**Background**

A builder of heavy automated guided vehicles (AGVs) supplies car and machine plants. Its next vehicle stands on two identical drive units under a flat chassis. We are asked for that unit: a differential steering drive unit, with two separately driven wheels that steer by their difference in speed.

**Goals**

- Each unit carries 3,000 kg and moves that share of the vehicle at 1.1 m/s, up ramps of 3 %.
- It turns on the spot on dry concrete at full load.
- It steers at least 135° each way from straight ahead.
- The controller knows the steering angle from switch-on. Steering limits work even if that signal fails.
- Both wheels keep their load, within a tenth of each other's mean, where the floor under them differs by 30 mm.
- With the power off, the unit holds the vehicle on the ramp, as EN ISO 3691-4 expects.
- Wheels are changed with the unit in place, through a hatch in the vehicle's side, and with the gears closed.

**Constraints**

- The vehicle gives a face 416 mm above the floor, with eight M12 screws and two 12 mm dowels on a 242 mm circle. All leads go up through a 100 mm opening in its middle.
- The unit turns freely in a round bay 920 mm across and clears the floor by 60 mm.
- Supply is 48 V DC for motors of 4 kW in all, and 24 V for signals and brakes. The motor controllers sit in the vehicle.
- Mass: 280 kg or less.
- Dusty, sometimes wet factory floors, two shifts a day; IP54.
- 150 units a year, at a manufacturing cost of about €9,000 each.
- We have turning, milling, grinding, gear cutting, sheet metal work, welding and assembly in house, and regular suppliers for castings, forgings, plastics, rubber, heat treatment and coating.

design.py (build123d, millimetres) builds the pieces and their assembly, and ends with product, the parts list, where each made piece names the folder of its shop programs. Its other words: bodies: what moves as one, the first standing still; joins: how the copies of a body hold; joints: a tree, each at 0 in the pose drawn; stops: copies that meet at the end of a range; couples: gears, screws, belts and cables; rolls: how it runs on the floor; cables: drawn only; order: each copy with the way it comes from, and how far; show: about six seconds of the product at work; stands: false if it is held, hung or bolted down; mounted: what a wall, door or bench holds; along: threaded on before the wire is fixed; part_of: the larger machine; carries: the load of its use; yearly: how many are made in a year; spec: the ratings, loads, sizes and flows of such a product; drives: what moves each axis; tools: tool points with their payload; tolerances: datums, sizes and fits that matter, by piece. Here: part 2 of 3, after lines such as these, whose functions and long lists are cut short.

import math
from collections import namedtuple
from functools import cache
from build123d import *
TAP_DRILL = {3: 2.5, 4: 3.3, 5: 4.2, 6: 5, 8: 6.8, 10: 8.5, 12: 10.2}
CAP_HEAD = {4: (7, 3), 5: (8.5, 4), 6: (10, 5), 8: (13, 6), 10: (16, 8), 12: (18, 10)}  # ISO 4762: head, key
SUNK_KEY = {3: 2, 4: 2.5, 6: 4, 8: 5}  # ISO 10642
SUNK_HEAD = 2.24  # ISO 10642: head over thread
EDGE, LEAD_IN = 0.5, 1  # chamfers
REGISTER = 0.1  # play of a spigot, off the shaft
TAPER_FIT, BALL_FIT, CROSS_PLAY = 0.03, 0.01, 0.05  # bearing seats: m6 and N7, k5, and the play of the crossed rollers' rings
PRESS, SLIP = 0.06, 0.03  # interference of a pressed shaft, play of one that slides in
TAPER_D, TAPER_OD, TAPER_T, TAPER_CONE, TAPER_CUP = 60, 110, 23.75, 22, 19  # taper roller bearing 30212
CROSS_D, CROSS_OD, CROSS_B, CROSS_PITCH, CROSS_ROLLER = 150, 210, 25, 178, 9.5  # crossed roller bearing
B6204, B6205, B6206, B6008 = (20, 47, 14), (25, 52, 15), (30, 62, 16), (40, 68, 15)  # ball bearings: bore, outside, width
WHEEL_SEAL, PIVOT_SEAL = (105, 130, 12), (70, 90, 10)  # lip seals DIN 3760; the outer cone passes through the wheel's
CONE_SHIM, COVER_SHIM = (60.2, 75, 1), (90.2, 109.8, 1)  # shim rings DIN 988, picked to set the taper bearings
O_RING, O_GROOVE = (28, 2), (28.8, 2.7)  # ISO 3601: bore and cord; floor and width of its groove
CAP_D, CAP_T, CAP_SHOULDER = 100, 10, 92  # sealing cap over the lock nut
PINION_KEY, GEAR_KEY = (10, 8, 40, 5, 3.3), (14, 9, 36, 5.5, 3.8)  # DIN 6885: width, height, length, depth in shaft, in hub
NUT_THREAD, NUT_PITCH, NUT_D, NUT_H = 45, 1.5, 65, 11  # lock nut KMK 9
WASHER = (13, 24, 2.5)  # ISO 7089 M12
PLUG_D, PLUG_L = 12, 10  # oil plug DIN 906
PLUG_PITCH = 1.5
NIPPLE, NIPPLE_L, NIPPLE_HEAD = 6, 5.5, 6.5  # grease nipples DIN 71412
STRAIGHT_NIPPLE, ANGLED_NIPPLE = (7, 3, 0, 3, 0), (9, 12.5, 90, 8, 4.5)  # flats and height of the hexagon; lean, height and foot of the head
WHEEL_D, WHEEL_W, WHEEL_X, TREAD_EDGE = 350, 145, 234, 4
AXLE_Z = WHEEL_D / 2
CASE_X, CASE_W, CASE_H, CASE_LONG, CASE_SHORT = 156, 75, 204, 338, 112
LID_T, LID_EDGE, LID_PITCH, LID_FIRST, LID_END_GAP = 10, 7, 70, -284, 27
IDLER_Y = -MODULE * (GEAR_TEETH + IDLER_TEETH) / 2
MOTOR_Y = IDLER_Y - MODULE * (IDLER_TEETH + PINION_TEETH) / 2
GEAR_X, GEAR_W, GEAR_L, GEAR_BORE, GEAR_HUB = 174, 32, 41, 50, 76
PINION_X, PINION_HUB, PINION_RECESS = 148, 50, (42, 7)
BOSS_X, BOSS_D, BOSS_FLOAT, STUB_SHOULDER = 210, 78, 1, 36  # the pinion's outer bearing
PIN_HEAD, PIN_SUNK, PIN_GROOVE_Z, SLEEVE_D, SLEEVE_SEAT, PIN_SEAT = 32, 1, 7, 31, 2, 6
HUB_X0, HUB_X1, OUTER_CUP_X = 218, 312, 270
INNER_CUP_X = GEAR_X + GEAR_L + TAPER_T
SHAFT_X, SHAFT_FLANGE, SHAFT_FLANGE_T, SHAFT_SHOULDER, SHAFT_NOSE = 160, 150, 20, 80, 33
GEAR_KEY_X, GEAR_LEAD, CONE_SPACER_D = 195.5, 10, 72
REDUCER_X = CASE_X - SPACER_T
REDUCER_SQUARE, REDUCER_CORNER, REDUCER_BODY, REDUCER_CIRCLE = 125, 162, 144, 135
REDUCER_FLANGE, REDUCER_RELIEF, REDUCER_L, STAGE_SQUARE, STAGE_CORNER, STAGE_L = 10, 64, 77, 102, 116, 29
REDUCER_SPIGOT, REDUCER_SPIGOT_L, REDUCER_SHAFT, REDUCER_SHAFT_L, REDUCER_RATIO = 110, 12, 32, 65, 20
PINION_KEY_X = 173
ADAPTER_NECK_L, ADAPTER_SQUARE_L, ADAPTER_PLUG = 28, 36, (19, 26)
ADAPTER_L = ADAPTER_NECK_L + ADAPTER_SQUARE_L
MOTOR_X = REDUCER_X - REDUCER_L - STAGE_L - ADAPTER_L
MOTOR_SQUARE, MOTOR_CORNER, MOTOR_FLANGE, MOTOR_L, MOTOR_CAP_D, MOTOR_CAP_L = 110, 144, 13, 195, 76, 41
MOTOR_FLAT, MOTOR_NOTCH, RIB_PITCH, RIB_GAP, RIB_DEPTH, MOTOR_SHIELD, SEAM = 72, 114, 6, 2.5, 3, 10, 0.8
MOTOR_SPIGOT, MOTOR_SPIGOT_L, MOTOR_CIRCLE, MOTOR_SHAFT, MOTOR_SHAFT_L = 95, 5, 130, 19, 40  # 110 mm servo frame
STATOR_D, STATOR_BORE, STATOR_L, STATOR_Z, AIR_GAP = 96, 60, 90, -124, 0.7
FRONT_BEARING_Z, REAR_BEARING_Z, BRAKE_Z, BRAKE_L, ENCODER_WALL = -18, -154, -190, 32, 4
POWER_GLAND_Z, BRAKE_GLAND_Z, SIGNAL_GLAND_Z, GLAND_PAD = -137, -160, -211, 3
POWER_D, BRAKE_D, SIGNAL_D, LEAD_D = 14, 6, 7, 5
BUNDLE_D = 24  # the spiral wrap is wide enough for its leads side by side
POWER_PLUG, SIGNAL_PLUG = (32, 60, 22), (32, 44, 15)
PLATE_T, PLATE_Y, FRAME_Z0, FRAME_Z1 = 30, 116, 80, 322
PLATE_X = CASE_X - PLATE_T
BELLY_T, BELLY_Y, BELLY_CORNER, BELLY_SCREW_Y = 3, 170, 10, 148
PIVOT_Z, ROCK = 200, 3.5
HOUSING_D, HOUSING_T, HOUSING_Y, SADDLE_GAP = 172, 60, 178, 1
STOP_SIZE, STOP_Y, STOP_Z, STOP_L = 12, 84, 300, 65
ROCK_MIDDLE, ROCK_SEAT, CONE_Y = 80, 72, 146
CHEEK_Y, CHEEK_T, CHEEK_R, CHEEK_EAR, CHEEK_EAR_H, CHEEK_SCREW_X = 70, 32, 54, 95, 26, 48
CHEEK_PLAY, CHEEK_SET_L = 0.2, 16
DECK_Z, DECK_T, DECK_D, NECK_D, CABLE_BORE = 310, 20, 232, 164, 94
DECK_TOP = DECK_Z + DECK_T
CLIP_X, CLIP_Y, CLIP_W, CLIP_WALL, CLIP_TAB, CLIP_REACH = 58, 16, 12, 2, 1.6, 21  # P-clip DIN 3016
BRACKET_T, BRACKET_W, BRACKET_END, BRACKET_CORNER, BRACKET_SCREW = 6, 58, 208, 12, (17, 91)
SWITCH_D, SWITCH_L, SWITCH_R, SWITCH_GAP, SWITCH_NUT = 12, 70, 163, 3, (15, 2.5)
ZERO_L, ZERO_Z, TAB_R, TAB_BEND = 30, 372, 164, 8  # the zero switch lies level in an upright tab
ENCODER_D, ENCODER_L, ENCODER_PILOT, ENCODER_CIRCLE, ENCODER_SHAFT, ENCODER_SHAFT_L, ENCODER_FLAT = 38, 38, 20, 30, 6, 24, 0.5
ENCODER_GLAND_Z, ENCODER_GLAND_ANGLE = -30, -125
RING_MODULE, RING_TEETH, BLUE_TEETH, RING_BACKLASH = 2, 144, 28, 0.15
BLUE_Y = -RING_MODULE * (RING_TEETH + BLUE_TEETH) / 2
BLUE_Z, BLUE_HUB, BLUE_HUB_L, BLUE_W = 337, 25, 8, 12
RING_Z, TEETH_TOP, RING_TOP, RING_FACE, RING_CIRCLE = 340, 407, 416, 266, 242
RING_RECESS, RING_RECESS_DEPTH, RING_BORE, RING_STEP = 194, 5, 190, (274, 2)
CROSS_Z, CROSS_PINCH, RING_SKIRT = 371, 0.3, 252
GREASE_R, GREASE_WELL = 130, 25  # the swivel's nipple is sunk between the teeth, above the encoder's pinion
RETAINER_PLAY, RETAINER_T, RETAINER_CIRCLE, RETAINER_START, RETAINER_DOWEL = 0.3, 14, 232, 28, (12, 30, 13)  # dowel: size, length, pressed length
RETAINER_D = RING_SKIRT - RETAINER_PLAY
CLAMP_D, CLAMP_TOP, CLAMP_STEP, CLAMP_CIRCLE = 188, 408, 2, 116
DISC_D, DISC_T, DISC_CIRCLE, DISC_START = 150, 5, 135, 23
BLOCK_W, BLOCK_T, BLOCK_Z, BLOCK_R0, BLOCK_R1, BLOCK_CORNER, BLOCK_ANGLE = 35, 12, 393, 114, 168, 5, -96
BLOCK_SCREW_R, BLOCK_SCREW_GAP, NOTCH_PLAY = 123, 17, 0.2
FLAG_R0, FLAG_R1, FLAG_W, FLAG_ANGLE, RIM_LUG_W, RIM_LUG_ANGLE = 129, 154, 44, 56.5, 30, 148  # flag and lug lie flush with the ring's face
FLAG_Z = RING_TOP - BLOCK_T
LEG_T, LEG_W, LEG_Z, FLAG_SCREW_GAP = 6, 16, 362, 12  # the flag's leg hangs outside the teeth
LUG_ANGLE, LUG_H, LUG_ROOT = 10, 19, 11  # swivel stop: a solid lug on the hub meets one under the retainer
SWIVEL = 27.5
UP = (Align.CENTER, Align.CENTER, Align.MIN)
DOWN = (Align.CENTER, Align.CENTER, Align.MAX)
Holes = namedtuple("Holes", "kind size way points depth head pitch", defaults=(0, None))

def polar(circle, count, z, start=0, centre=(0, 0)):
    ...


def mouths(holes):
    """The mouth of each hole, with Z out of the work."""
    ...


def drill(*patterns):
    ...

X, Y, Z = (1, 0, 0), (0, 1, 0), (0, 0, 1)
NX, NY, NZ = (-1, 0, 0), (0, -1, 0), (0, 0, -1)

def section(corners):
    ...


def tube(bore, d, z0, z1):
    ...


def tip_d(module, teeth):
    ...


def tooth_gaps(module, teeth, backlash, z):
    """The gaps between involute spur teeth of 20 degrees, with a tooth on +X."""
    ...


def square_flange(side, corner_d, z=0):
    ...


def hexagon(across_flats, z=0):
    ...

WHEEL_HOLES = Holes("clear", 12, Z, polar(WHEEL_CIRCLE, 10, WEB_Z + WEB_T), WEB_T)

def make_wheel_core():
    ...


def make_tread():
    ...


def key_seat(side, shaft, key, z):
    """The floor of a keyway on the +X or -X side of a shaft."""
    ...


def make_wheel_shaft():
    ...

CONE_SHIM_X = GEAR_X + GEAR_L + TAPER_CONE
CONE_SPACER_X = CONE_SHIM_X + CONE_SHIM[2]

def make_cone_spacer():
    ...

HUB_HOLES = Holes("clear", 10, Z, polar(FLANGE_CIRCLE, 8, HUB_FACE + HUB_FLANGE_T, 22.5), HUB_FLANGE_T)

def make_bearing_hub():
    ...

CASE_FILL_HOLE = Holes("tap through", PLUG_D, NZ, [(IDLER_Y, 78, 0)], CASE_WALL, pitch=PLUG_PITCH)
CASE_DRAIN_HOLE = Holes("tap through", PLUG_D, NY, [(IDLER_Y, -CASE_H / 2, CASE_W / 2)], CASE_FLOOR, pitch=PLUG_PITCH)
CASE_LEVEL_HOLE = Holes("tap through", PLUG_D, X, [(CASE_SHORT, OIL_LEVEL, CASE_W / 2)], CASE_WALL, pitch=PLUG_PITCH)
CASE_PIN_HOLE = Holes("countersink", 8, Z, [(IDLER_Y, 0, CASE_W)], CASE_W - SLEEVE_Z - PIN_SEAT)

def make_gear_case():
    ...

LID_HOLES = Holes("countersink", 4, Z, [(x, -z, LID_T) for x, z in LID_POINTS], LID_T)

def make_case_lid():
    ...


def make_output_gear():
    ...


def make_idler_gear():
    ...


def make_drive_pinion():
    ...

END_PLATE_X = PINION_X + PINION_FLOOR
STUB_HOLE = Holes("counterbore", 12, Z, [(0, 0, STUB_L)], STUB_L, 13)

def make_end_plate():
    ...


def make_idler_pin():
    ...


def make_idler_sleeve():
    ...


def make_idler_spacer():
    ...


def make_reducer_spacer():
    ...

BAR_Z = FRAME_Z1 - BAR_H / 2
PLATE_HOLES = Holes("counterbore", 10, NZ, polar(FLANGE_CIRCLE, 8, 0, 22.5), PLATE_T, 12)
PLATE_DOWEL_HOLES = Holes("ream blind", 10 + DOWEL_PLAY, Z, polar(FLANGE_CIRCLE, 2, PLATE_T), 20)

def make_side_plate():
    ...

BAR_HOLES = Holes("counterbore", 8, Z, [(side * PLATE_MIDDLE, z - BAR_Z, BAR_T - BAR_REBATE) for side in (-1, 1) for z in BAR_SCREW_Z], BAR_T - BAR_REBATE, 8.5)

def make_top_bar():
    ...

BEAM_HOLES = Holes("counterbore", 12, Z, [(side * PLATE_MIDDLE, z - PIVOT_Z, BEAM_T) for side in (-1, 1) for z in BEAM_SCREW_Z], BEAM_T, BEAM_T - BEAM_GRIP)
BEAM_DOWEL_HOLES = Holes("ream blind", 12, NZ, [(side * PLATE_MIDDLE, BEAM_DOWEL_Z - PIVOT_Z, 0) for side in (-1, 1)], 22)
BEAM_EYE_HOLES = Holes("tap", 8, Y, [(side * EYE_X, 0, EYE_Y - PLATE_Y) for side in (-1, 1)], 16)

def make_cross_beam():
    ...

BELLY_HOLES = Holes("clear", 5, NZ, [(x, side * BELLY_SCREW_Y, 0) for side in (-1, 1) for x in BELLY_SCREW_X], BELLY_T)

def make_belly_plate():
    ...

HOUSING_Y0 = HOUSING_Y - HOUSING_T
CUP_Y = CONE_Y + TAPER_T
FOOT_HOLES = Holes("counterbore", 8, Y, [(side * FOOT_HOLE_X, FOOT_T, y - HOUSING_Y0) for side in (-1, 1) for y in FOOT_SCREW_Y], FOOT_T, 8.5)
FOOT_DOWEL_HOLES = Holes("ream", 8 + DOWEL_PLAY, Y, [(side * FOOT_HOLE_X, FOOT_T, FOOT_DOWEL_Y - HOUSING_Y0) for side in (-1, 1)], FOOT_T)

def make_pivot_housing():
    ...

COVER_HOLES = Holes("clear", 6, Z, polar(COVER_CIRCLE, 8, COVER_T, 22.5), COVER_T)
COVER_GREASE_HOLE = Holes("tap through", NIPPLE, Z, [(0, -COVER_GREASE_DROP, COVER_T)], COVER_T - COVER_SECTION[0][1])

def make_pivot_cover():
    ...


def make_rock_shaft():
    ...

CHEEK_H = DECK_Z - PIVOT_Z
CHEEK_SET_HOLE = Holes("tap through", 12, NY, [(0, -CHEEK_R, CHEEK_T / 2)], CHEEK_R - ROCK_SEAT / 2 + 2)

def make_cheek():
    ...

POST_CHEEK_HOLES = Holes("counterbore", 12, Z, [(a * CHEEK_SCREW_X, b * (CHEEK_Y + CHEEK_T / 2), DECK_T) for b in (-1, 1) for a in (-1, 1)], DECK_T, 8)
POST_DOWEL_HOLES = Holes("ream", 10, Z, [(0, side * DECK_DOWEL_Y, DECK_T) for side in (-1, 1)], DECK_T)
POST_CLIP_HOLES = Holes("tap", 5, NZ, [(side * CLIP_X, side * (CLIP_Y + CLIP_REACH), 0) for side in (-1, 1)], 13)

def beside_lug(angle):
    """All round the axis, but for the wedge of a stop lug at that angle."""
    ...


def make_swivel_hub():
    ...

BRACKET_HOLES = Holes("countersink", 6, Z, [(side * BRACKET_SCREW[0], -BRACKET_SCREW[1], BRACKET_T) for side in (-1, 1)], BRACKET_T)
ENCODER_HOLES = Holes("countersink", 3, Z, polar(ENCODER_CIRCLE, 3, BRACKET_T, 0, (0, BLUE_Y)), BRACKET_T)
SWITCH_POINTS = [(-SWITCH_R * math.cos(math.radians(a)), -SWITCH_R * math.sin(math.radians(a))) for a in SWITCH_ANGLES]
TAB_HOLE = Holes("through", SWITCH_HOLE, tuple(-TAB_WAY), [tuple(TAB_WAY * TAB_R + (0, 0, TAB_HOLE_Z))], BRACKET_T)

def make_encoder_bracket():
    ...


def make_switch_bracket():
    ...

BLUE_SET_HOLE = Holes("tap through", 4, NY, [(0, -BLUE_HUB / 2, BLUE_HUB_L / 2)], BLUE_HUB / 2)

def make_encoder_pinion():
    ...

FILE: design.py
# ---------------------------------------------------------------- swivel
RING_H, TEETH_H, SEAT_H, NOTCH_Z = RING_TOP - RING_Z, TEETH_TOP - RING_Z, CROSS_Z + CROSS_PINCH - RING_Z, BLOCK_Z - RING_Z
RING_D = tip_d(RING_MODULE, RING_TEETH)
RING_SECTION = [(RING_D, 0), (RING_D, TEETH_H), (RING_STEP[0], TEETH_H), (RING_STEP[0], TEETH_H + RING_STEP[1]), (RING_FACE, TEETH_H + RING_STEP[1]), (RING_FACE, RING_H, LEAD_IN),
                (RING_RECESS, RING_H), (RING_RECESS, RING_H - RING_RECESS_DEPTH), (RING_BORE, RING_H - RING_RECESS_DEPTH), (RING_BORE, CROSS_Z + CROSS_B - RING_Z),
                (CROSS_OD + CROSS_PLAY, CROSS_Z + CROSS_B - RING_Z), (CROSS_OD + CROSS_PLAY, SEAT_H, LEAD_IN), (RING_SKIRT, SEAT_H), (RING_SKIRT, 0, LEAD_IN)]
BLOCK_POINTS = [(BLOCK_SCREW_R, side * BLOCK_SCREW_GAP / 2) for side in (-1, 1)]
VEHICLE_HOLES = Holes("tap", 12, Z, polar(RING_CIRCLE, 8, RING_H, 22.5), 18)
VEHICLE_DOWEL_HOLES = Holes("ream blind", 12, Z, polar(RING_CIRCLE, 2, RING_H), 16)
RING_LIFT_HOLES = Holes("tap", 8, Z, polar(RING_CIRCLE, 2, RING_H, -45), 14)
RING_LIFT_DRILL = Holes("through", TAP_DRILL[8], Z, RING_LIFT_HOLES.points, RING_H - SEAT_H)
RING_RETAINER_HOLES = Holes("tap", 8, NZ, polar(RETAINER_CIRCLE, 8, SEAT_H, RETAINER_START), 16)
RING_DOWEL_HOLE = Holes("ream blind", RETAINER_DOWEL[0], NZ, [(-RETAINER_CIRCLE / 2, 0, SEAT_H)], RETAINER_DOWEL[1] - RETAINER_DOWEL[2] + 1)
RING_BLOCK_HOLES = Holes("tap", 5, Z, [tuple(Vector(*p, NOTCH_Z).rotate(Axis.Z, BLOCK_ANGLE)) for p in BLOCK_POINTS], 11)
RING_FLAG_HOLES = [Holes("tap", 4, tuple(Vector(X).rotate(Axis.Z, a)), [tuple(Vector(FLAG_R0, side * FLAG_SCREW_GAP / 2, RING_H - BLOCK_T / 2).rotate(Axis.Z, a)) for side in (-1, 1)], 11)
                   for a in (FLAG_ANGLE, RIM_LUG_ANGLE)]
GREASE_H = CROSS_Z + CROSS_B / 2 - RING_Z
RING_GREASE_WELL = Holes("plain", GREASE_WELL, Y, [(0, RING_D / 2, GREASE_H)], RING_D / 2 - GREASE_R)
RING_GREASE_HOLE = Holes("tap", NIPPLE, Y, [(0, GREASE_R, GREASE_H)], 8)
RING_GREASE_WAY = Holes("through", TAP_DRILL[NIPPLE], Y, RING_GREASE_HOLE.points, GREASE_R - CROSS_OD / 2 + 1)
NOTCHES = [(BLOCK_ANGLE, BLOCK_R0 - NOTCH_PLAY, BLOCK_W, NOTCH_Z), (FLAG_ANGLE, FLAG_R0, FLAG_W, RING_H - BLOCK_T), (RIM_LUG_ANGLE, FLAG_R0, RIM_LUG_W, RING_H - BLOCK_T)]  # angle, back wall, width, floor


@cache
def make_ring_gear():
    with BuildPart() as ring:
        revolve(section(RING_SECTION), Axis.Z)
        for angle, back, width, floor in NOTCHES:
            with BuildSketch(Plane.XY.offset(floor)):
                with Locations(Rot(0, 0, angle) * Pos(back, 0)):
                    RectangleRounded(BLOCK_R1 - back, width + 2 * NOTCH_PLAY, BLOCK_CORNER - EDGE, align=(Align.MIN, Align.CENTER))
            extrude(amount=RING_H - floor, mode=Mode.SUBTRACT)
        drill(VEHICLE_HOLES, VEHICLE_DOWEL_HOLES, RING_LIFT_HOLES, RING_LIFT_DRILL, RING_RETAINER_HOLES, RING_DOWEL_HOLE, RING_BLOCK_HOLES, *RING_FLAG_HOLES, RING_GREASE_WELL, RING_GREASE_HOLE, RING_GREASE_WAY)
        extrude(tooth_gaps(RING_MODULE, RING_TEETH, RING_BACKLASH, 0), TEETH_H, mode=Mode.SUBTRACT)
    return ring.part


BLOCK_HOLES = Holes("counterbore", 5, Z, [(x - BLOCK_R0, y, BLOCK_T) for x, y in BLOCK_POINTS], BLOCK_T, 5.5)
FLAG_L, LEG_H = FLAG_R1 - FLAG_R0, FLAG_Z - LEG_Z
FLAG_HOLES = Holes("counterbore", 4, X, [(FLAG_L, side * FLAG_SCREW_GAP / 2, BLOCK_T / 2) for side in (-1, 1)], FLAG_L, 9)


def block_outline(length=BLOCK_R1 - BLOCK_R0, width=BLOCK_W):
    with BuildSketch() as outline:
        RectangleRounded(length, width, BLOCK_CORNER, align=(Align.MIN, Align.CENTER))
    return outline.sketch


def leg_outline():
    with BuildSketch() as outline:
        with Locations((FLAG_L - LEG_T / 2, 0)):
            Rectangle(LEG_T, LEG_W)
    return outline.sketch


@cache
def make_rim_block():
    with BuildPart() as block:  # the flag of both limit switches
        extrude(block_outline(), BLOCK_T)
        drill(BLOCK_HOLES)
    return block.part


@cache
def make_zero_flag():
    with BuildPart() as flag:
        extrude(block_outline(FLAG_L, FLAG_W), BLOCK_T)
        extrude(leg_outline(), -LEG_H)
        drill(FLAG_HOLES)
    return flag.part


@cache
def make_rim_lug():
    with BuildPart() as lug:  # lies above and inside the tracks of all switches
        extrude(block_outline(FLAG_L, RIM_LUG_W), BLOCK_T)
        drill(FLAG_HOLES)
    return lug.part


RETAINER_SECTION = [(RING_BORE, -LUG_H), (RETAINER_D, -LUG_H), (RETAINER_D, RETAINER_T, LEAD_IN), (RING_BORE, RETAINER_T, EDGE)]
RETAINER_HOLES = Holes("counterbore", 8, NZ, polar(RETAINER_CIRCLE, 8, 0, RETAINER_START), RETAINER_T, 5)
RETAINER_DOWEL_HOLE = Holes("ream blind", RETAINER_DOWEL[0], Z, [(-RETAINER_CIRCLE / 2, 0, RETAINER_T)], RETAINER_DOWEL[2])  # clocks the lug and takes its force to the ring


@cache
def make_bearing_retainer():
    with BuildPart() as retainer:
        revolve(section(RETAINER_SECTION), Axis.Z)
        extrude(beside_lug(180), -LUG_H, mode=Mode.SUBTRACT)
        drill(RETAINER_HOLES, RETAINER_DOWEL_HOLE)
    return retainer.part


CLAMP_T = CLAMP_TOP - CROSS_Z - CROSS_B
CLAMP_SECTION = [(CABLE_BORE, 0, EDGE), (NECK_D, 0), (NECK_D, CLAMP_STEP), (CLAMP_D, CLAMP_STEP), (CLAMP_D, CLAMP_T, EDGE), (CABLE_BORE, CLAMP_T, EDGE)]
CLAMP_HOLES = Holes("counterbore", 6, Z, polar(CLAMP_CIRCLE, 12, CLAMP_T), CLAMP_T, 6.5)
CLAMP_DISC_HOLES = Holes("tap through", 4, Z, polar(DISC_CIRCLE, 4, CLAMP_T, DISC_START), CLAMP_T)


@cache
def make_clamp_plate():
    with BuildPart() as plate:
        revolve(section(CLAMP_SECTION), Axis.Z)
        drill(CLAMP_HOLES, CLAMP_DISC_HOLES)
    return plate.part


DISC_SECTION = [(CABLE_BORE, 0), (DISC_D, 0), (DISC_D, DISC_T, EDGE), (CABLE_BORE, DISC_T, 1.5)]
DISC_HOLES = Holes("countersink", 4, Z, polar(DISC_CIRCLE, 4, DISC_T, DISC_START), DISC_T)


@cache
def make_centre_disc():
    with BuildPart() as disc:
        revolve(section(DISC_SECTION), Axis.Z)
        drill(DISC_HOLES)
    return disc.part


# ---------------------------------------------------------------- bought: servo motor, Z = 0 on its flange, Y up
MOTOR_HOLES = Holes("clear", 8, NZ, polar(MOTOR_CIRCLE, 4, -MOTOR_FLANGE, 45), MOTOR_FLANGE)
MOTOR_END, MOTOR_TOP = -MOTOR_L - MOTOR_CAP_L, MOTOR_SQUARE / 2
GLANDS = {"power": (POWER_GLAND_Z, MOTOR_TOP + GLAND_PAD, 20, POWER_D), "brake": (BRAKE_GLAND_Z, MOTOR_TOP + GLAND_PAD, 12, BRAKE_D), "signal": (SIGNAL_GLAND_Z, MOTOR_TOP, 14, SIGNAL_D)}
BRAKE_DISC_Z = BRAKE_Z + BRAKE_L - 9


@cache
def make_motor_housing():
    with BuildPart() as housing:
        extrude(square_flange(MOTOR_SQUARE, MOTOR_CORNER), -MOTOR_FLANGE)
        Cylinder((MOTOR_SPIGOT - REGISTER) / 2, MOTOR_SPIGOT_L, align=UP)
        with BuildSketch(Plane.XY.offset(-MOTOR_FLANGE)):  # the ribbed shell, its corners relieved for the screws
            Rectangle(MOTOR_SQUARE, MOTOR_FLAT)
            Rectangle(MOTOR_FLAT, MOTOR_SQUARE)
            RegularPolygon(MOTOR_NOTCH / 2, 8, major_radius=False, rotation=22.5)
            Rectangle(MOTOR_SQUARE, MOTOR_SQUARE, mode=Mode.INTERSECT)
            with GridLocations(MOTOR_SQUARE, RIB_PITCH, 2, 11):
                Rectangle(2 * RIB_DEPTH, RIB_GAP, mode=Mode.SUBTRACT)
            with Locations((-4 * RIB_PITCH, 0), (4 * RIB_PITCH, 0)), GridLocations(RIB_PITCH, MOTOR_SQUARE, 3, 2):
                Rectangle(RIB_GAP, 2 * RIB_DEPTH, mode=Mode.SUBTRACT)
        extrude(amount=MOTOR_FLANGE - MOTOR_L)
        with BuildSketch(Plane.XY.offset(MOTOR_SHIELD - MOTOR_L)):  # seam of the rear end shield
            Circle(MOTOR_CORNER / 2)
            add(square_flange(MOTOR_SQUARE - 2 * RIB_DEPTH - 1, MOTOR_NOTCH - 1), mode=Mode.SUBTRACT)
        extrude(amount=SEAM, mode=Mode.SUBTRACT)
        revolve(section([(0, MOTOR_END), (MOTOR_CAP_D, MOTOR_END, 3), (MOTOR_CAP_D, -MOTOR_L), (0, -MOTOR_L)]), Axis.Z)
        with Locations((0, MOTOR_TOP, SIGNAL_GLAND_Z)):  # terminal box of the encoder
            Box(32, 24, 2 * (-MOTOR_L - SIGNAL_GLAND_Z), align=(Align.CENTER, Align.MAX, Align.CENTER))
        with Locations((0, MOTOR_TOP, POWER_GLAND_Z - 8)):  # gland plate
            Box(30, GLAND_PAD, 52, align=(Align.CENTER, Align.MIN, Align.CENTER))
        shaft, seat, width = B6204[0] + 1, B6204[1], B6204[2]
        revolve(section([(0, MOTOR_SPIGOT_L), (shaft, MOTOR_SPIGOT_L), (shaft, FRONT_BEARING_Z + width + 1), (seat - 6, FRONT_BEARING_Z + width + 1), (seat - 6, FRONT_BEARING_Z + width), (seat, FRONT_BEARING_Z + width),
                         (seat, FRONT_BEARING_Z), (STATOR_D, FRONT_BEARING_Z), (STATOR_D, REAR_BEARING_Z + width), (seat, REAR_BEARING_Z + width), (seat, REAR_BEARING_Z), (STATOR_D, REAR_BEARING_Z),
                         (STATOR_D, BRAKE_Z), (shaft, BRAKE_Z), (shaft, BRAKE_Z - ENCODER_WALL), (MOTOR_CAP_D - 8, BRAKE_Z - ENCODER_WALL), (MOTOR_CAP_D - 8, MOTOR_END + 4), (0, MOTOR_END + 4)]), Axis.Z, mode=Mode.SUBTRACT)
        for z, y, _, cable in GLANDS.values():
            drill(Holes("plain", cable + 1, Y, [(0, y, z)], y - 20))
        drill(MOTOR_HOLES)
    return housing.part


@cache
def make_motor_stator():
    top = STATOR_Z + STATOR_L
    with BuildPart() as stator:  # the stack with its end windings
        revolve(section([(STATOR_BORE, STATOR_Z), (64, STATOR_Z), (64, STATOR_Z - 12, 3), (90, STATOR_Z - 12, 3), (90, STATOR_Z), (STATOR_D, STATOR_Z),
                         (STATOR_D, top), (90, top), (90, top + 12, 3), (64, top + 12, 3), (64, top), (STATOR_BORE, top)]), Axis.Z)
    return stator.part


@cache
def make_motor_rotor():
    magnets, journal, rear = STATOR_BORE - 2 * AIR_GAP, B6204[0], REAR_BEARING_Z + B6204[2]
    with BuildPart() as rotor:
        revolve(section([(0, MOTOR_END + 16), (9, MOTOR_END + 16), (9, BRAKE_Z), (journal, BRAKE_Z), (journal, BRAKE_DISC_Z), (70, BRAKE_DISC_Z), (70, BRAKE_DISC_Z + 4), (journal, BRAKE_DISC_Z + 4),
                         (journal, rear), (26, rear), (26, STATOR_Z), (magnets, STATOR_Z), (magnets, STATOR_Z + STATOR_L), (26, STATOR_Z + STATOR_L), (26, FRONT_BEARING_Z), (journal, FRONT_BEARING_Z),
                         (journal, MOTOR_SPIGOT_L), (MOTOR_SHAFT, MOTOR_SPIGOT_L), (MOTOR_SHAFT, MOTOR_SHAFT_L, LEAD_IN), (0, MOTOR_SHAFT_L)]), Axis.Z)
    return rotor.part


@cache
def make_motor_brake():
    with BuildPart() as brake:  # coil body and end plate on each side of the rotor's disc
        revolve(section(tube(24, 84, BRAKE_Z, BRAKE_Z + BRAKE_L)), Axis.Z)
        revolve(section(tube(0, 72, BRAKE_DISC_Z - 0.2, BRAKE_DISC_Z + 4.2)), Axis.Z, mode=Mode.SUBTRACT)
    return brake.part


@cache
def make_motor_encoder():
    with BuildPart() as encoder:
        revolve(section([(0, -30), (48, -30, 2), (48, 0), (9.2, 0), (9.2, -27), (0, -27)]), Axis.Z)
    return encoder.part


@cache
def make_gland(thread, cable):
    flats, nut = thread + 3, thread / 2
    with BuildPart() as gland:
        extrude(hexagon(flats), 4)
        revolve(section([(0, 0), (thread, 0), (thread, 7 + nut), (flats - 1, 7 + nut), (flats - 1, 11 + nut, 2.5), (0, 11 + nut)]), Axis.Z)
        extrude(hexagon(flats, 7), nut)
        Cylinder(cable / 2 + 0.25, 11 + nut, align=UP, mode=Mode.SUBTRACT)
    return gland.part


@cache
def make_power_gland():
    return make_gland(*GLANDS["power"][2:])


@cache
def make_brake_gland():
    return make_gland(*GLANDS["brake"][2:])


@cache
def make_signal_gland():
    return make_gland(*GLANDS["signal"][2:])


# ---------------------------------------------------------------- bought: planetary reducer, Z = 0 on its output flange, Y up
# Its screws lie in closed reliefs; a ball-ended driver reaches them at a slant before the motor goes on.
REDUCER_HOLES = Holes("clear", 8, NZ, polar(REDUCER_CIRCLE, 4, -REDUCER_FLANGE, 45), REDUCER_FLANGE)
REDUCER_BACK = -REDUCER_L - STAGE_L
REDUCER_BEARING_Z = (-5, -34)
OUTPUT_THREAD = Holes("tap", 12, Z, [(0, 0, REDUCER_SHAFT_L)], 26)  # DIN 332
ADAPTER_HOLES = Holes("tap", 8, NZ, polar(MOTOR_CIRCLE, 4, 0, 45), 16)
ADAPTER_PLUG_HOLE = Holes("tap through", PLUG_D, Y, [(ADAPTER_PLUG[0], MOTOR_TOP, ADAPTER_PLUG[1])], 36, pitch=PLUG_PITCH)

HUB_CLAMP_HOLE = Holes("counterbore", 6, Y, [(ADAPTER_PLUG[0], 27, ADAPTER_PLUG[1])], 27, 20)
HUB_CLAMP_THREAD = Holes("tap through", 6, Y, [(ADAPTER_PLUG[0], -0.75, ADAPTER_PLUG[1])], 22)


@cache
def make_reducer_housing():
    with BuildPart() as housing:
        extrude(square_flange(REDUCER_SQUARE, REDUCER_CORNER), -REDUCER_FLANGE)
        extrude(square_flange(REDUCER_SQUARE, REDUCER_BODY), -REDUCER_L)
        extrude(square_flange(STAGE_SQUARE, STAGE_CORNER), REDUCER_BACK)
        revolve(section([(0, 0), (REDUCER_SPIGOT - REGISTER, 0), (REDUCER_SPIGOT - REGISTER, REDUCER_SPIGOT_L, EDGE), (0, REDUCER_SPIGOT_L)]), Axis.Z)
        with BuildSketch(Plane.XY.offset(-REDUCER_FLANGE)):  # reliefs for the screws
            with PolarLocations(REDUCER_CIRCLE / 2 + 10, 4, 45):
                SlotCenterToCenter(20, 19)
        extrude(amount=REDUCER_FLANGE - REDUCER_RELIEF, mode=Mode.SUBTRACT)
        with BuildSketch(Plane.XY.offset(-REDUCER_RELIEF)):  # seam of the second stage
            Circle(REDUCER_CORNER / 2)
            add(square_flange(REDUCER_SQUARE - 1, REDUCER_BODY - 1), mode=Mode.SUBTRACT)
        extrude(amount=-SEAM, mode=Mode.SUBTRACT)
        seat, front, back = B6008[1], REDUCER_BEARING_Z[0] + B6008[2], REDUCER_BEARING_Z[1]
        revolve(section([(0, REDUCER_SPIGOT_L), (B6008[0] + 1, REDUCER_SPIGOT_L), (B6008[0] + 1, front + 0.5), (seat - 6, front + 0.5), (seat - 6, front), (seat, front), (seat, back),
                         (96, back), (96, REDUCER_BACK), (0, REDUCER_BACK)]), Axis.Z, mode=Mode.SUBTRACT)
        drill(REDUCER_HOLES)
    return housing.part


@cache
def make_reducer_output():
    shoulder, back = PINION_X - REDUCER_X, REDUCER_BEARING_Z[1]
    with BuildPart() as output:  # shaft and planet carrier; the planets of both stages are drawn plain
        revolve(section([(0, back - 12), (92, back - 12), (92, back - 2), (46, back - 2), (46, back), (B6008[0], back), (B6008[0], shoulder), (REDUCER_SHAFT - 0.01, shoulder),
                         (REDUCER_SHAFT - 0.01, REDUCER_SHAFT_L, LEAD_IN), (0, REDUCER_SHAFT_L)]), Axis.Z)
        with Locations((0, 0, back - 12)), PolarLocations(29.75, 3):
            Cylinder(17.5, 26, align=DOWN)
            Cylinder(6, 36, align=DOWN)
        with Locations((0, 0, back - 48)), PolarLocations(29.75, 3):
            Cylinder(17.5, 20, align=DOWN)
        with BuildSketch(key_seat(1, REDUCER_SHAFT, PINION_KEY, PINION_KEY_X - REDUCER_X)):
            SlotOverall(PINION_KEY[2], PINION_KEY[0])
        extrude(amount=PINION_KEY[1], mode=Mode.SUBTRACT)
        drill(OUTPUT_THREAD)
    return output.part


# adapter and input shaft: Z = 0 on the motor's flange
@cache
def make_reducer_adapter():
    with BuildPart() as adapter:
        extrude(square_flange(MOTOR_SQUARE, MOTOR_CORNER), ADAPTER_SQUARE_L)
        extrude(square_flange(STAGE_SQUARE, STAGE_CORNER), ADAPTER_L)
        revolve(section([(0, 0), (MOTOR_SPIGOT + 2 * EDGE, 0), (MOTOR_SPIGOT, EDGE), (MOTOR_SPIGOT, MOTOR_SPIGOT_L + 1), (64, MOTOR_SPIGOT_L + 1), (64, 42), (35.1, 42), (35.1, ADAPTER_L), (0, ADAPTER_L)]), Axis.Z, mode=Mode.SUBTRACT)
        drill(ADAPTER_HOLES, ADAPTER_PLUG_HOLE)
    return adapter.part


@cache
def make_reducer_input():
    with BuildPart() as shaft:  # slit clamping hub, journal and sun gear
        revolve(section([(MOTOR_SHAFT, 10, EDGE), (54, 10), (54, 38), (35, 38), (35, ADAPTER_L + 4), (23, ADAPTER_L + 4), (23, ADAPTER_L + STAGE_L - 4), (0, ADAPTER_L + STAGE_L - 4), (0, MOTOR_SHAFT_L + 2), (MOTOR_SHAFT, MOTOR_SHAFT_L + 2)]), Axis.Z)
        with Locations((0, 0, 10)):
            Box(27, 1.5, 26, align=(Align.MIN, Align.CENTER, Align.MIN), mode=Mode.SUBTRACT)
        drill(HUB_CLAMP_HOLE, HUB_CLAMP_THREAD)
    return shaft.part


# ---------------------------------------------------------------- bought: sensors and plugs
ENCODER_THREADS = Holes("tap", 3, Z, polar(ENCODER_CIRCLE, 3, 0), 6)
ENCODER_GLAND = Rot(0, 0, ENCODER_GLAND_ANGLE) * Pos(0, 0, ENCODER_GLAND_Z) * Rot(0, 90, 0)


@cache
def make_angle_encoder():
    with BuildPart() as encoder:
        revolve(section([(0, -ENCODER_L), (ENCODER_D, -ENCODER_L, 1.5), (ENCODER_D, 0), (ENCODER_PILOT - REGISTER, 0), (ENCODER_PILOT - REGISTER, 4, EDGE),
                         (ENCODER_SHAFT + 0.05, 4), (ENCODER_SHAFT + 0.05, -16), (0, -16)]), Axis.Z)
        with Locations(ENCODER_GLAND):
            Cylinder(5, ENCODER_D / 2 + 9, align=UP)
        extrude(ENCODER_GLAND * hexagon(12, ENCODER_D / 2 + 2), 5)
        drill(ENCODER_THREADS)
    return encoder.part


@cache
def make_angle_encoder_shaft():
    with BuildPart() as shaft:
        revolve(section([(0, -16), (ENCODER_SHAFT - 0.02, -16), (ENCODER_SHAFT - 0.02, ENCODER_SHAFT_L, EDGE), (0, ENCODER_SHAFT_L)]), Axis.Z)
        with Locations((0, ENCODER_FLAT - ENCODER_SHAFT / 2, 6)):
            Box(ENCODER_SHAFT, 2, ENCODER_SHAFT_L, align=(Align.CENTER, Align.MAX, Align.MIN), mode=Mode.SUBTRACT)
    return shaft.part


@cache
def make_proximity_switch(length):
    with BuildPart() as switch:
        revolve(section([(0, -length), (9, -length, 1), (9, 6 - length), (SWITCH_D, 6 - length), (SWITCH_D, 0, EDGE), (0, 0)]), Axis.Z)
    return switch.part


@cache
def make_signal_plug():
    x, y, high = SIGNAL_PLUG[0] / 2, SIGNAL_PLUG[1] / 2, SIGNAL_PLUG[2]
    with BuildPart() as plug:  # D-sub 15 in its hood, lying flat, the cable at +Y
        with BuildSketch():
            Polygon((-x, -y), (x, -y), (x, 0), (7, y - 8), (7, y), (-7, y), (-7, y - 8), (-x, 0), align=None)
        extrude(amount=high)
        with Locations((0, -y - 3, high / 2)):
            Box(17, 6, 8)
        with Locations(*(Plane((side * 12.5, -y - 3, high / 2), z_dir=Y) for side in (-1, 1))):
            Cylinder(1.5, 6)
    return plug.part


@cache
def make_power_plug():
    with BuildPart() as plug:  # five poles with a keying rib, the cables at +Y
        Box(*POWER_PLUG, align=UP)
        chamfer(plug.edges().filter_by(Axis.Y), 2)
        with Locations((5, -POWER_PLUG[1] / 2, POWER_PLUG[2])):
            Box(3, 16, 2, align=(Align.CENTER, Align.MIN, Align.MIN))
    return plug.part


# ---------------------------------------------------------------- bought: bearings, seals, fasteners
@cache
def make_taper_cup():
    slope, apex = math.tan(math.radians(15)), -170
    with BuildPart() as cup:
        revolve(section([(0.1 - 2 * apex * slope, 0), (TAPER_OD, 0, 1.5), (TAPER_OD, TAPER_CUP), (0.1 + 2 * (TAPER_CUP - apex) * slope, TAPER_CUP)]), Axis.Z)
    return cup.part


@cache
def make_taper_cone():
    slope, apex = math.tan(math.radians(15)), -170
    with BuildPart() as cone:  # the caged rollers are drawn as one band
        revolve(section([(TAPER_D, TAPER_T - TAPER_CONE), (73, TAPER_T - TAPER_CONE), (73, 4), (2 * (4 - apex) * slope, 4), (2 * (TAPER_CUP - apex) * slope, TAPER_CUP),
                         (84, TAPER_CUP + 1), (84, TAPER_T), (TAPER_D, TAPER_T, 2)]), Axis.Z)
    return cone.part


@cache
def make_crossed_roller_outer_ring():
    h, c, d = CROSS_ROLLER * 0.7, CROSS_B / 2, CROSS_PITCH + 0.5
    with BuildPart() as ring:
        revolve(section([(d, 0), (CROSS_OD, 0, 1.5), (CROSS_OD, CROSS_B, 1.5), (d, CROSS_B), (d, c + h), (CROSS_PITCH + 2 * h + 0.1, c), (d, c - h)]), Axis.Z)
        revolve(section(tube(CROSS_OD - 3, CROSS_OD, c - 2, c + 2)), Axis.Z, mode=Mode.SUBTRACT)  # grease groove and its holes
        drill(*(Holes("through", 2.5, (0, side, 0), [(0, side * CROSS_OD / 2, c)], (CROSS_OD - d) / 2) for side in (-1, 1)))
    return ring.part


@cache
def make_crossed_roller_inner_ring():
    h, c, d = CROSS_ROLLER * 0.7, CROSS_B / 2, CROSS_PITCH - 0.5
    with BuildPart() as ring:  # the row of crossed rollers is drawn as one ridge
        revolve(section([(CROSS_D, 0, 1.5), (d, 0), (d, c - h), (CROSS_PITCH, c - h), (CROSS_PITCH + 2 * h, c), (CROSS_PITCH, c + h), (d, c + h), (d, CROSS_B), (CROSS_D, CROSS_B, 1.5)]), Axis.Z)
    return ring.part


@cache
def make_ball_bearing_ring(size, inner):
    bore, d, width = size
    split = bore + 0.32 * (d - bore)
    with BuildPart() as ring:
        if inner:
            revolve(section([(bore, 0, 0.6), (split, 0), (split, width), (bore, width, 0.6)]), Axis.Z)
        else:
            revolve(section([(split + 0.1, 0), (d, 0, 0.6), (d, width, 0.6), (split + 0.1, width)]), Axis.Z)
    return ring.part


@cache
def make_pinion_bearing_ring(inner):
    bore, d, width = B6206
    pitch, ball = (bore + d) / 2, 9.5
    with BuildPart() as ring:  # the row of balls is drawn as one ridge on the inner ring
        if inner:
            revolve(section([(bore, 0, 0.6), (pitch - 6, 0), (pitch - 6, width), (bore, width, 0.6)]), Axis.Z)
        else:
            revolve(section([(pitch + 6, 0), (d, 0, 0.6), (d, width, 0.6), (pitch + 6, width)]), Axis.Z)
        with Locations((0, 0, width / 2)):
            Torus(pitch / 2, ball / 2 + (0 if inner else 0.03), mode=Mode.ADD if inner else Mode.SUBTRACT)
    return ring.part


@cache
def make_shaft_seal(size):
    d, room, w = size[0], size[1] - size[0], size[2]
    case = [(0.93, 0), (1, 0.1), (1, 0.9), (0.93, 1), (0.76, 1), (0.72, 0.95), (0.72, 0.28)]
    lip = [(0.3, 0.28), (0.25, 0.42), (0.3, 0.56), (0.36, 0.8), (0.3, 0.95), (0.23, 0.95), (0, 0.72), (0.2, 0.28), (0.22, 0)]
    with BuildPart() as seal:
        revolve(section([(d + a * room, b * w) for a, b in case] + [(d + 2 * a * w, b * w) for a, b in lip]), Axis.Z)
    return seal.part


@cache
def make_sealing_cap():
    with BuildPart() as cap:  # a steel cup in a rubber skin, open toward the oil
        revolve(section([(0, 0), (CAP_D, 0, EDGE), (CAP_D, CAP_T, LEAD_IN), (CAP_D - 6, CAP_T), (CAP_D - 6, 2), (0, 2)]), Axis.Z)
    return cap.part


@cache
def make_o_ring():
    with BuildPart() as ring:
        Torus(sum(O_RING) / 2, O_RING[1] / 2)
    return ring.part


@cache
def make_grease_nipple(size):
    flats, body, lean, z, foot = size
    head = Plane((0, 0, z), x_dir=Y, z_dir=Vector(Z).rotate(Axis.Y, lean))
    outline = [(0, 0), (6, 0), *[(6, foot)] * bool(foot), (4.9, foot + 1.4), (4.9, foot + 2.8), (NIPPLE_HEAD, foot + 3.8), (NIPPLE_HEAD, foot + 4.9), (3.2, foot + 7.5), (0, foot + 7.5)]
    with BuildPart() as nipple:
        revolve(section([(0, -NIPPLE_L), (NIPPLE, -NIPPLE_L, 0.6), (NIPPLE, 0), (0, 0)]), Axis.Z)
        extrude(Rot(0, 0, 30) * hexagon(flats), body)
        revolve(head * section(outline), Axis(head.origin, head.z_dir))
        with Locations(head.offset(foot + 7.5)):
            Cylinder(1, 1, mode=Mode.SUBTRACT)
            with Locations((0, 0, -0.9)):
                Sphere(0.9)  # the ball that closes it
        drill(Holes("plain", 2.5, NZ, [(0, 0, -NIPPLE_L)], NIPPLE_L + z))
    return nipple.part


@cache
def make_breather():
    with BuildPart() as breather:  # a sintered disc closes the passage
        extrude(hexagon(17), 5)
        revolve(section([(7, -PLUG_L), (PLUG_D, -PLUG_L, EDGE), (PLUG_D, 5), (14, 5), (14, 7, 1), (0, 7), (0, 5), (7, 5)]), Axis.Z)
        Cylinder(3.5, 5, align=UP, mode=Mode.SUBTRACT)
    return breather.part


@cache
def make_cap_screw(size, length):
    head, key = CAP_HEAD[size]
    with BuildPart() as screw:
        revolve(section([(0, -length), (size, -length, 0.6), (size, 0), (head, 0), (head, size, size / 10), (0, size)]), Axis.Z)
        extrude(hexagon(key, size), -0.55 * size, mode=Mode.SUBTRACT)
    return screw.part


@cache
def make_sunk_screw(size, length):
    head = SUNK_HEAD * size
    with BuildPart() as screw:
        revolve(section([(0, -length), (size, -length, size / 10), (size, (size - head) / 2), (head, 0), (0, 0)]), Axis.Z)
        extrude(hexagon(SUNK_KEY[size]), -0.44 * size, mode=Mode.SUBTRACT)
    return screw.part


@cache
def make_headless_screw(size, length, key):
    with BuildPart() as screw:
        revolve(section([(0, -length), (size, -length, EDGE), (size, 0), (0, 0)]), Axis.Z)
        extrude(hexagon(key), -0.45 * length, mode=Mode.SUBTRACT)
    return screw.part


@cache
def make_hex_nut(size, flats, height):
    with BuildPart() as nut:
        extrude(hexagon(flats), height)
        Hole(size / 2)
    return nut.part


@cache
def make_lock_nut():
    with BuildPart() as nut:
        revolve(section([(NUT_THREAD, 0), (NUT_D, 0, 2), (NUT_D, NUT_H, 2), (NUT_THREAD, NUT_H)]), Axis.Z)
        with PolarLocations(NUT_D / 2, 4):
            Box(5, 6, NUT_H, align=UP, mode=Mode.SUBTRACT)
    return nut.part


@cache
def make_washer(size):
    with BuildPart() as washer:
        revolve(section(tube(size[0], size[1], 0, size[2])), Axis.Z)
    return washer.part


@cache
def make_dowel(d, length):
    with BuildPart() as dowel:
        revolve(section([(0, 0), (d, 0, d / 10), (d, length, d / 10), (0, length)]), Axis.Z)
    return dowel.part


@cache
def make_key(size):
    with BuildPart() as key:
        with BuildSketch():
            SlotOverall(size[2], size[0])
        extrude(amount=size[1])
    return key.part


@cache
def make_cable_clip():
    outside = BUNDLE_D / 2 + CLIP_WALL
    with BuildPart() as clip:  # its tab lies on Z = 0 and points along +Y
        with Locations(Plane((0, 0, outside), z_dir=X)):
            Cylinder(outside, CLIP_W)
        Box(CLIP_W, CLIP_REACH + CLIP_W / 2, CLIP_TAB, align=(Align.CENTER, Align.MIN, Align.MIN))
        with Locations(Plane((0, 0, outside), z_dir=X)):
            Cylinder(BUNDLE_D / 2, CLIP_W, mode=Mode.SUBTRACT)
        drill(Holes("clear", 5, Z, [(0, CLIP_REACH, CLIP_TAB)], CLIP_TAB))
    return clip.part


@cache
def make_eye_bolt():
    with BuildPart() as bolt:  # DIN 580 M8
        revolve(section([(0, -13), (8, -13, 0.75), (8, 0), (20, 0), (20, 2.7), (4.5, 6), (0, 6)]), Axis.Z)
        with Locations(Location((0, 0, 18), (90, 0, 0))):
            Torus(14, 4)
    return bolt.part


# ---------------------------------------------------------------- places
HALF_TURNS = (Rot(0, 0, 0), Rot(0, 0, 180))  # right drive and front end; left drive and rear end
FLIP = Rot(180, 0, 0)
TILT = Pos(0, 0, PIVOT_Z) * Rot(0, -ROCK, 0) * Pos(0, 0, -PIVOT_Z)
RING = TILT * Rot(0, 0, SWIVEL)


def across(x, y=0, z=AXLE_Z):
    """On both drives: Z outward along the axle, Y up."""
    return [turn * Plane((x, y, z), x_dir=Y, z_dir=X).location for turn in HALF_TURNS]


def along(y, z=PIVOT_Z):
    """At both ends: Z away from the middle, Y up."""
    return [turn * Plane((0, -y, z), x_dir=X, z_dir=NY).location for turn in HALF_TURNS]


def within(places, *inner):
    return [place * step for place in places for step in inner]


def seats(places, holes, lift=0):
    """Where the screws of a pattern bear."""
    return within(places, *(mouth * Pos(0, 0, lift - holes.head) for mouth in mouths(holes)))


AT_CASE, AT_PLATE, AT_HUB, AT_WHEEL, AT_SHAFT = across(CASE_X), across(PLATE_X), across(HUB_X0), across(WHEEL_X), across(SHAFT_X)
AT_MOTOR, AT_REDUCER = across(MOTOR_X, MOTOR_Y), across(REDUCER_X, MOTOR_Y)
AT_LID = within(AT_CASE, Plane((0, CASE_H / 2, 0), x_dir=X, z_dir=Y).location)

AT_IDLER_BEARINGS = within(across(GEAR_X, IDLER_Y), Pos(0, 0, 0), Pos(0, 0, GEAR_W - B6205[2]))
AT_WHEEL_BEARINGS = within(across(0), Pos(0, 0, INNER_CUP_X) * FLIP, Pos(0, 0, OUTER_CUP_X))
AT_MOTOR_BEARINGS = within(AT_MOTOR, Pos(0, 0, FRONT_BEARING_Z), Pos(0, 0, REAR_BEARING_Z))
AT_REDUCER_BEARINGS = within(AT_REDUCER, *(Pos(0, 0, z) for z in REDUCER_BEARING_Z))
AT_GLANDS = {name: within(AT_MOTOR, Plane((0, y, z), z_dir=Y).location) for name, (z, y, *_) in GLANDS.items()}
AT_BEAM, AT_BAR, AT_HOUSING, AT_COVER = along(PLATE_Y), along(PLATE_Y, BAR_Z), along(HOUSING_Y0), along(HOUSING_Y)
AT_PIVOT_BEARINGS = within(along(CUP_Y), FLIP)
AT_PIVOT_SEALS = within(along(HOUSING_Y0 + LEAD_IN + PIVOT_SEAL[2]), FLIP)  # the lip points away from the bearing: spent grease lifts it, and dirt stays out
STOP_TIP = Vector(CHEEK_EAR, CHEEK_H - CHEEK_EAR_H).rotate(Axis.Z, -ROCK).X
AT_CLIP = [TILT * turn * Pos(-CLIP_X, -CLIP_Y, DECK_Z) * FLIP for turn in HALF_TURNS]
AT_CHEEKS = [TILT * at for at in along(CHEEK_Y)]
AT_POST = [TILT * Pos(0, 0, DECK_Z)]
AT_BRACKETS = [TILT * turn * Pos(0, 0, DECK_TOP) for turn in HALF_TURNS]
AT_SWITCHES = within(AT_BRACKETS[1:], *(Pos(x, y, 0) for x, y in SWITCH_POINTS))
AT_TAB = seats(AT_BRACKETS[1:], TAB_HOLE)
AT_ZERO = AT_TAB[0] * Pos(0, 0, TAB_R - FLAG_R1 - SWITCH_GAP)
AT_ENCODER = AT_BRACKETS[0] * Pos(0, BLUE_Y, 0)
BLUE_TURN = Rot(0, 0, 180 / BLUE_TEETH)
AT_BLUE = AT_ENCODER * BLUE_TURN * Pos(0, 0, BLUE_Z - DECK_TOP)
AT_RETAINER, AT_CLAMP, AT_DISC = [RING * Pos(0, 0, CROSS_Z - RETAINER_T)], [TILT * Pos(0, 0, CROSS_Z + CROSS_B)], [TILT * Pos(0, 0, CLAMP_TOP)]
AT_RING, AT_BLOCK = [RING * Pos(0, 0, RING_Z)], [RING * Rot(0, 0, BLOCK_ANGLE) * Pos(BLOCK_R0, 0, BLOCK_Z)]
AT_FLAGS = [RING * Rot(0, 0, a) * Pos(FLAG_R0, 0, FLAG_Z) for a in (FLAG_ANGLE, RIM_LUG_ANGLE)]
LID_Z = AXLE_Z + CASE_H / 2 + LID_T
AT_BELLY = [Pos(0, 0, FRAME_Z0 - BELLY_T)]
EYE_TURNS = (25, 75)
POWER_PLUGS, SIGNAL_PLUGS = ((182, 33), (215, 20)), ((181, -45), (214, -72))  # where they lie on the right lid

if __name__ == "__main__":
    assembly = Compound(children=[
        *[at * make_gear_case() for at in AT_CASE],  # Gear case
        *[at * make_case_lid() for at in AT_LID],  # Case lid
        *[at * make_sunk_screw(4, 20) for at in seats(AT_LID, LID_HOLES)],  # Lid screw
        *[at * make_headless_screw(PLUG_D, PLUG_L, 6) for at in seats(AT_CASE, CASE_LEVEL_HOLE) + seats(AT_CASE, CASE_DRAIN_HOLE)],  # Oil plug
        *[at * make_breather() for at in seats(AT_CASE, CASE_FILL_HOLE)],  # Breather
        *[at * make_bearing_hub() for at in AT_HUB],  # Bearing hub
        *[at * make_cap_screw(10, 25) for at in seats(AT_HUB, HUB_HOLES)],  # Hub screw
        *[at * make_taper_cup() for at in AT_WHEEL_BEARINGS],  # Wheel bearing cup
        *[at * make_taper_cone() for at in AT_WHEEL_BEARINGS],  # Wheel bearing cone
        *[at * FLIP * make_shaft_seal(WHEEL_SEAL) for at in across(HUB_X1 - EDGE)],  # Wheel seal
        *[at * make_wheel_shaft() for at in AT_SHAFT],  # Wheel shaft
        *[at * make_cone_spacer() for at in across(CONE_SPACER_X)],  # Cone spacer
        *[at * make_washer(CONE_SHIM) for at in across(CONE_SHIM_X)],  # Cone shim
        *[at * make_key(GEAR_KEY) for at in within(AT_SHAFT, *(key_seat(side, GEAR_BORE, GEAR_KEY, GEAR_KEY_X - SHAFT_X).location for side in (1, -1)))],  # Gear key
        *[at * make_output_gear() for at in across(GEAR_X)],  # Output gear
        *[at * make_lock_nut() for at in across(GEAR_X - NUT_H)],  # Lock nut
        *[at * make_wheel_core() for at in AT_WHEEL],  # Wheel core
        *[at * make_tread() for at in AT_WHEEL],  # Tread
        *[at * make_washer(WASHER) for at in seats(AT_WHEEL, WHEEL_HOLES)],  # Wheel washer
        *[at * make_cap_screw(12, 45) for at in seats(AT_WHEEL, WHEEL_HOLES, WASHER[2])],  # Wheel screw
        *[at * make_idler_gear() for at in across(GEAR_X, IDLER_Y)],  # Idler gear
        *[at * make_ball_bearing_ring(B6205, False) for at in AT_IDLER_BEARINGS],  # Idler bearing outer ring
        *[at * make_ball_bearing_ring(B6205, True) for at in AT_IDLER_BEARINGS],  # Idler bearing inner ring
        *[at * make_idler_pin() for at in across(CASE_X, IDLER_Y)],  # Idler pin
        *[at * make_idler_sleeve() for at in across(GEAR_X + GEAR_W, IDLER_Y)],  # Idler sleeve
        *[at * make_idler_spacer() for at in across(GEAR_X + B6205[2], IDLER_Y)],  # Idler spacer
        *[at * make_o_ring() for at in across(CASE_X + PIN_GROOVE_Z, IDLER_Y)],  # Idler O-ring
        *[at * make_sunk_screw(8, 25) for at in seats(AT_CASE, CASE_PIN_HOLE)],  # Idler screw
        *[at * make_drive_pinion() for at in across(PINION_X, MOTOR_Y)],  # Drive pinion
        *[at * make_key(PINION_KEY) for at in within(AT_REDUCER, key_seat(1, REDUCER_SHAFT, PINION_KEY, PINION_KEY_X - REDUCER_X).location)],  # Pinion key
        *[at * make_end_plate() for at in across(END_PLATE_X, MOTOR_Y)],  # End plate
        *[at * make_cap_screw(12, 35) for at in seats(across(END_PLATE_X, MOTOR_Y), STUB_HOLE)],  # Pinion screw
        *[at * make_pinion_bearing_ring(False) for at in across(BOSS_X, MOTOR_Y)],  # Pinion bearing outer ring
        *[at * make_pinion_bearing_ring(True) for at in across(BOSS_X, MOTOR_Y)],  # Pinion bearing inner ring
        *[at * make_reducer_spacer() for at in AT_REDUCER],  # Reducer spacer
        *[at * make_reducer_housing() for at in AT_REDUCER],  # Reducer housing
        *[at * make_reducer_output() for at in AT_REDUCER],  # Reducer output carrier
        *[at * make_ball_bearing_ring(B6008, False) for at in AT_REDUCER_BEARINGS],  # Reducer bearing outer ring
        *[at * make_ball_bearing_ring(B6008, True) for at in AT_REDUCER_BEARINGS],  # Reducer bearing inner ring
        *[at * make_reducer_adapter() for at in AT_MOTOR],  # Reducer adapter
        *[at * make_reducer_input() for at in AT_MOTOR],  # Reducer input shaft
        *[at * make_cap_screw(6, 20) for at in seats(AT_MOTOR, HUB_CLAMP_HOLE)],  # Coupling screw
        *[at * make_headless_screw(PLUG_D, PLUG_L, 6) for at in seats(AT_MOTOR, ADAPTER_PLUG_HOLE, -2)],  # Adapter plug
        *[at * make_cap_screw(8, 45) for at in seats(AT_REDUCER, REDUCER_HOLES)],  # Reducer screw
        *[at * make_motor_housing() for at in AT_MOTOR],  # Motor housing
        *[at * make_motor_stator() for at in AT_MOTOR],  # Motor stator
        *[at * make_motor_rotor() for at in AT_MOTOR],  # Motor rotor
        *[at * make_ball_bearing_ring(B6204, False) for at in AT_MOTOR_BEARINGS],  # Motor bearing outer ring
        *[at * make_ball_bearing_ring(B6204, True) for at in AT_MOTOR_BEARINGS],  # Motor bearing inner ring
        *[at * make_motor_brake() for at in AT_MOTOR],  # Motor brake
        *[at * make_motor_encoder() for at in within(AT_MOTOR, Pos(0, 0, BRAKE_Z - ENCODER_WALL))],  # Motor encoder
        *[at * make_power_gland() for at in AT_GLANDS["power"]],  # Power gland
        *[at * make_brake_gland() for at in AT_GLANDS["brake"]],  # Brake gland
        *[at * make_signal_gland() for at in AT_GLANDS["signal"]],  # Signal gland
        *[at * make_cap_screw(8, 25) for at in seats(AT_MOTOR, MOTOR_HOLES)],  # Motor screw
        *[at * make_side_plate() for at in AT_PLATE],  # Side plate
        *[at * make_dowel(10, 30) for at in seats(AT_PLATE, PLATE_DOWEL_HOLES, -17)],  # Case dowel
        *[at * make_cap_screw(10, 30) for at in seats(AT_PLATE, PLATE_HOLES)],  # Case screw
        *[at * make_sealing_cap() for at in AT_PLATE],  # Sealing cap
        *[at * make_cross_beam() for at in AT_BEAM],  # Cross beam
        *[at * make_dowel(12, 40) for at in seats(AT_BEAM, BEAM_DOWEL_HOLES, -21)],  # Beam dowel
        *[at * make_cap_screw(12, 45) for at in seats(AT_BEAM, BEAM_HOLES)],  # Beam screw
        AT_BELLY[0] * make_belly_plate(),  # Belly plate-1
        *[at * make_cap_screw(5, 12) for at in seats(AT_BELLY, BELLY_HOLES)],  # Belly screw
        *[at * make_top_bar() for at in AT_BAR],  # Top bar
        *[at * make_cap_screw(8, 25) for at in seats(AT_BAR, BAR_HOLES)],  # Bar screw
        *[at * Rot(0, 0, turn) * make_eye_bolt() for at, turn in zip(seats(AT_BEAM, BEAM_EYE_HOLES), 2 * EYE_TURNS)],  # Lifting eye
        *[at * make_pivot_housing() for at in AT_HOUSING],  # Pivot housing
        *[at * make_dowel(8, 30) for at in seats(AT_HOUSING, FOOT_DOWEL_HOLES, -31)],  # Foot dowel
        *[at * make_cap_screw(8, 25) for at in seats(AT_HOUSING, FOOT_HOLES)],  # Foot screw
        *[at * make_shaft_seal(PIVOT_SEAL) for at in AT_PIVOT_SEALS],  # Pivot seal
        *[at * make_taper_cup() for at in AT_PIVOT_BEARINGS],  # Pivot bearing cup
        *[at * make_taper_cone() for at in AT_PIVOT_BEARINGS],  # Pivot bearing cone
        *[at * make_washer(COVER_SHIM) for at in along(CUP_Y)],  # Cover shim
        *[at * make_pivot_cover() for at in AT_COVER],  # Pivot cover
        *[at * make_cap_screw(6, 16) for at in seats(AT_COVER, COVER_HOLES)],  # Cover screw
        *[at * Pos(*COVER_GREASE_HOLE.points[0]) * Rot(0, 0, 90) * make_grease_nipple(ANGLED_NIPPLE) for at in AT_COVER],  # Pivot nipple
        *[at * make_cap_screw(STOP_SIZE, STOP_L) for y in (-STOP_Y, STOP_Y) for at in across(STOP_TIP + STOP_L, y, STOP_Z)],  # Rock stop screw
        *[at * make_hex_nut(STOP_SIZE, 18, 6) for y in (-STOP_Y, STOP_Y) for at in across(CASE_X, y, STOP_Z)],  # Rock stop nut
        TILT * along(0)[0] * make_rock_shaft(),  # Rock shaft-1
        *[at * make_cheek() for at in AT_CHEEKS],  # Cheek
        *[at * make_headless_screw(12, CHEEK_SET_L, 6) for at in seats(AT_CHEEKS, CHEEK_SET_HOLE, (ROCK_SEAT - SLIP) / 2 + CHEEK_SET_L - CHEEK_R)],  # Cheek set screw
        AT_POST[0] * make_swivel_hub(),  # Swivel hub-1
        *[at * make_dowel(10, 30) for at in seats(AT_POST, POST_DOWEL_HOLES, -34)],  # Cheek dowel
        *[at * make_cap_screw(12, 30) for at in seats(AT_POST, POST_CHEEK_HOLES)],  # Cheek screw
        *[at * make_cable_clip() for at in AT_CLIP],  # Cable clip
        *[at * make_cap_screw(5, 12) for at in seats(AT_POST, POST_CLIP_HOLES, CLIP_TAB)],  # Clip screw
        AT_BRACKETS[0] * make_encoder_bracket(),  # Encoder bracket-1
        AT_BRACKETS[1] * make_switch_bracket(),  # Switch bracket-1
        *[at * make_sunk_screw(6, 16) for at in seats(AT_BRACKETS, BRACKET_HOLES)],  # Bracket screw
        AT_ENCODER * make_angle_encoder(),  # Angle encoder-1
        AT_ENCODER * BLUE_TURN * make_angle_encoder_shaft(),  # Angle encoder shaft-1
        *[at * make_sunk_screw(3, 10) for at in seats(AT_BRACKETS[:1], ENCODER_HOLES)],  # Encoder screw
        AT_BLUE * make_encoder_pinion(),  # Encoder pinion-1
        *[at * make_headless_screw(4, 10, 2) for at in seats([AT_BLUE], BLUE_SET_HOLE, 10 - BLUE_HUB / 2 + ENCODER_SHAFT / 2 - ENCODER_FLAT)],  # Set screw
        *[at * Pos(0, 0, BLOCK_Z - SWITCH_GAP - DECK_TOP) * make_proximity_switch(SWITCH_L) for at in AT_SWITCHES],  # Proximity switch
        AT_ZERO * make_proximity_switch(ZERO_L),  # Zero switch-1
        *[at * make_hex_nut(SWITCH_D, *SWITCH_NUT) for at in within(AT_SWITCHES, Pos(0, 0, -SWITCH_NUT[1]), Pos(0, 0, BRACKET_T)) + within(AT_TAB, Pos(0, 0, -BRACKET_T - SWITCH_NUT[1]), Pos())],  # Switch nut
        AT_RING[0] * make_ring_gear(),  # Ring gear-1
        seats(AT_RING, RING_GREASE_HOLE)[0] * make_grease_nipple(STRAIGHT_NIPPLE),  # Swivel nipple-1
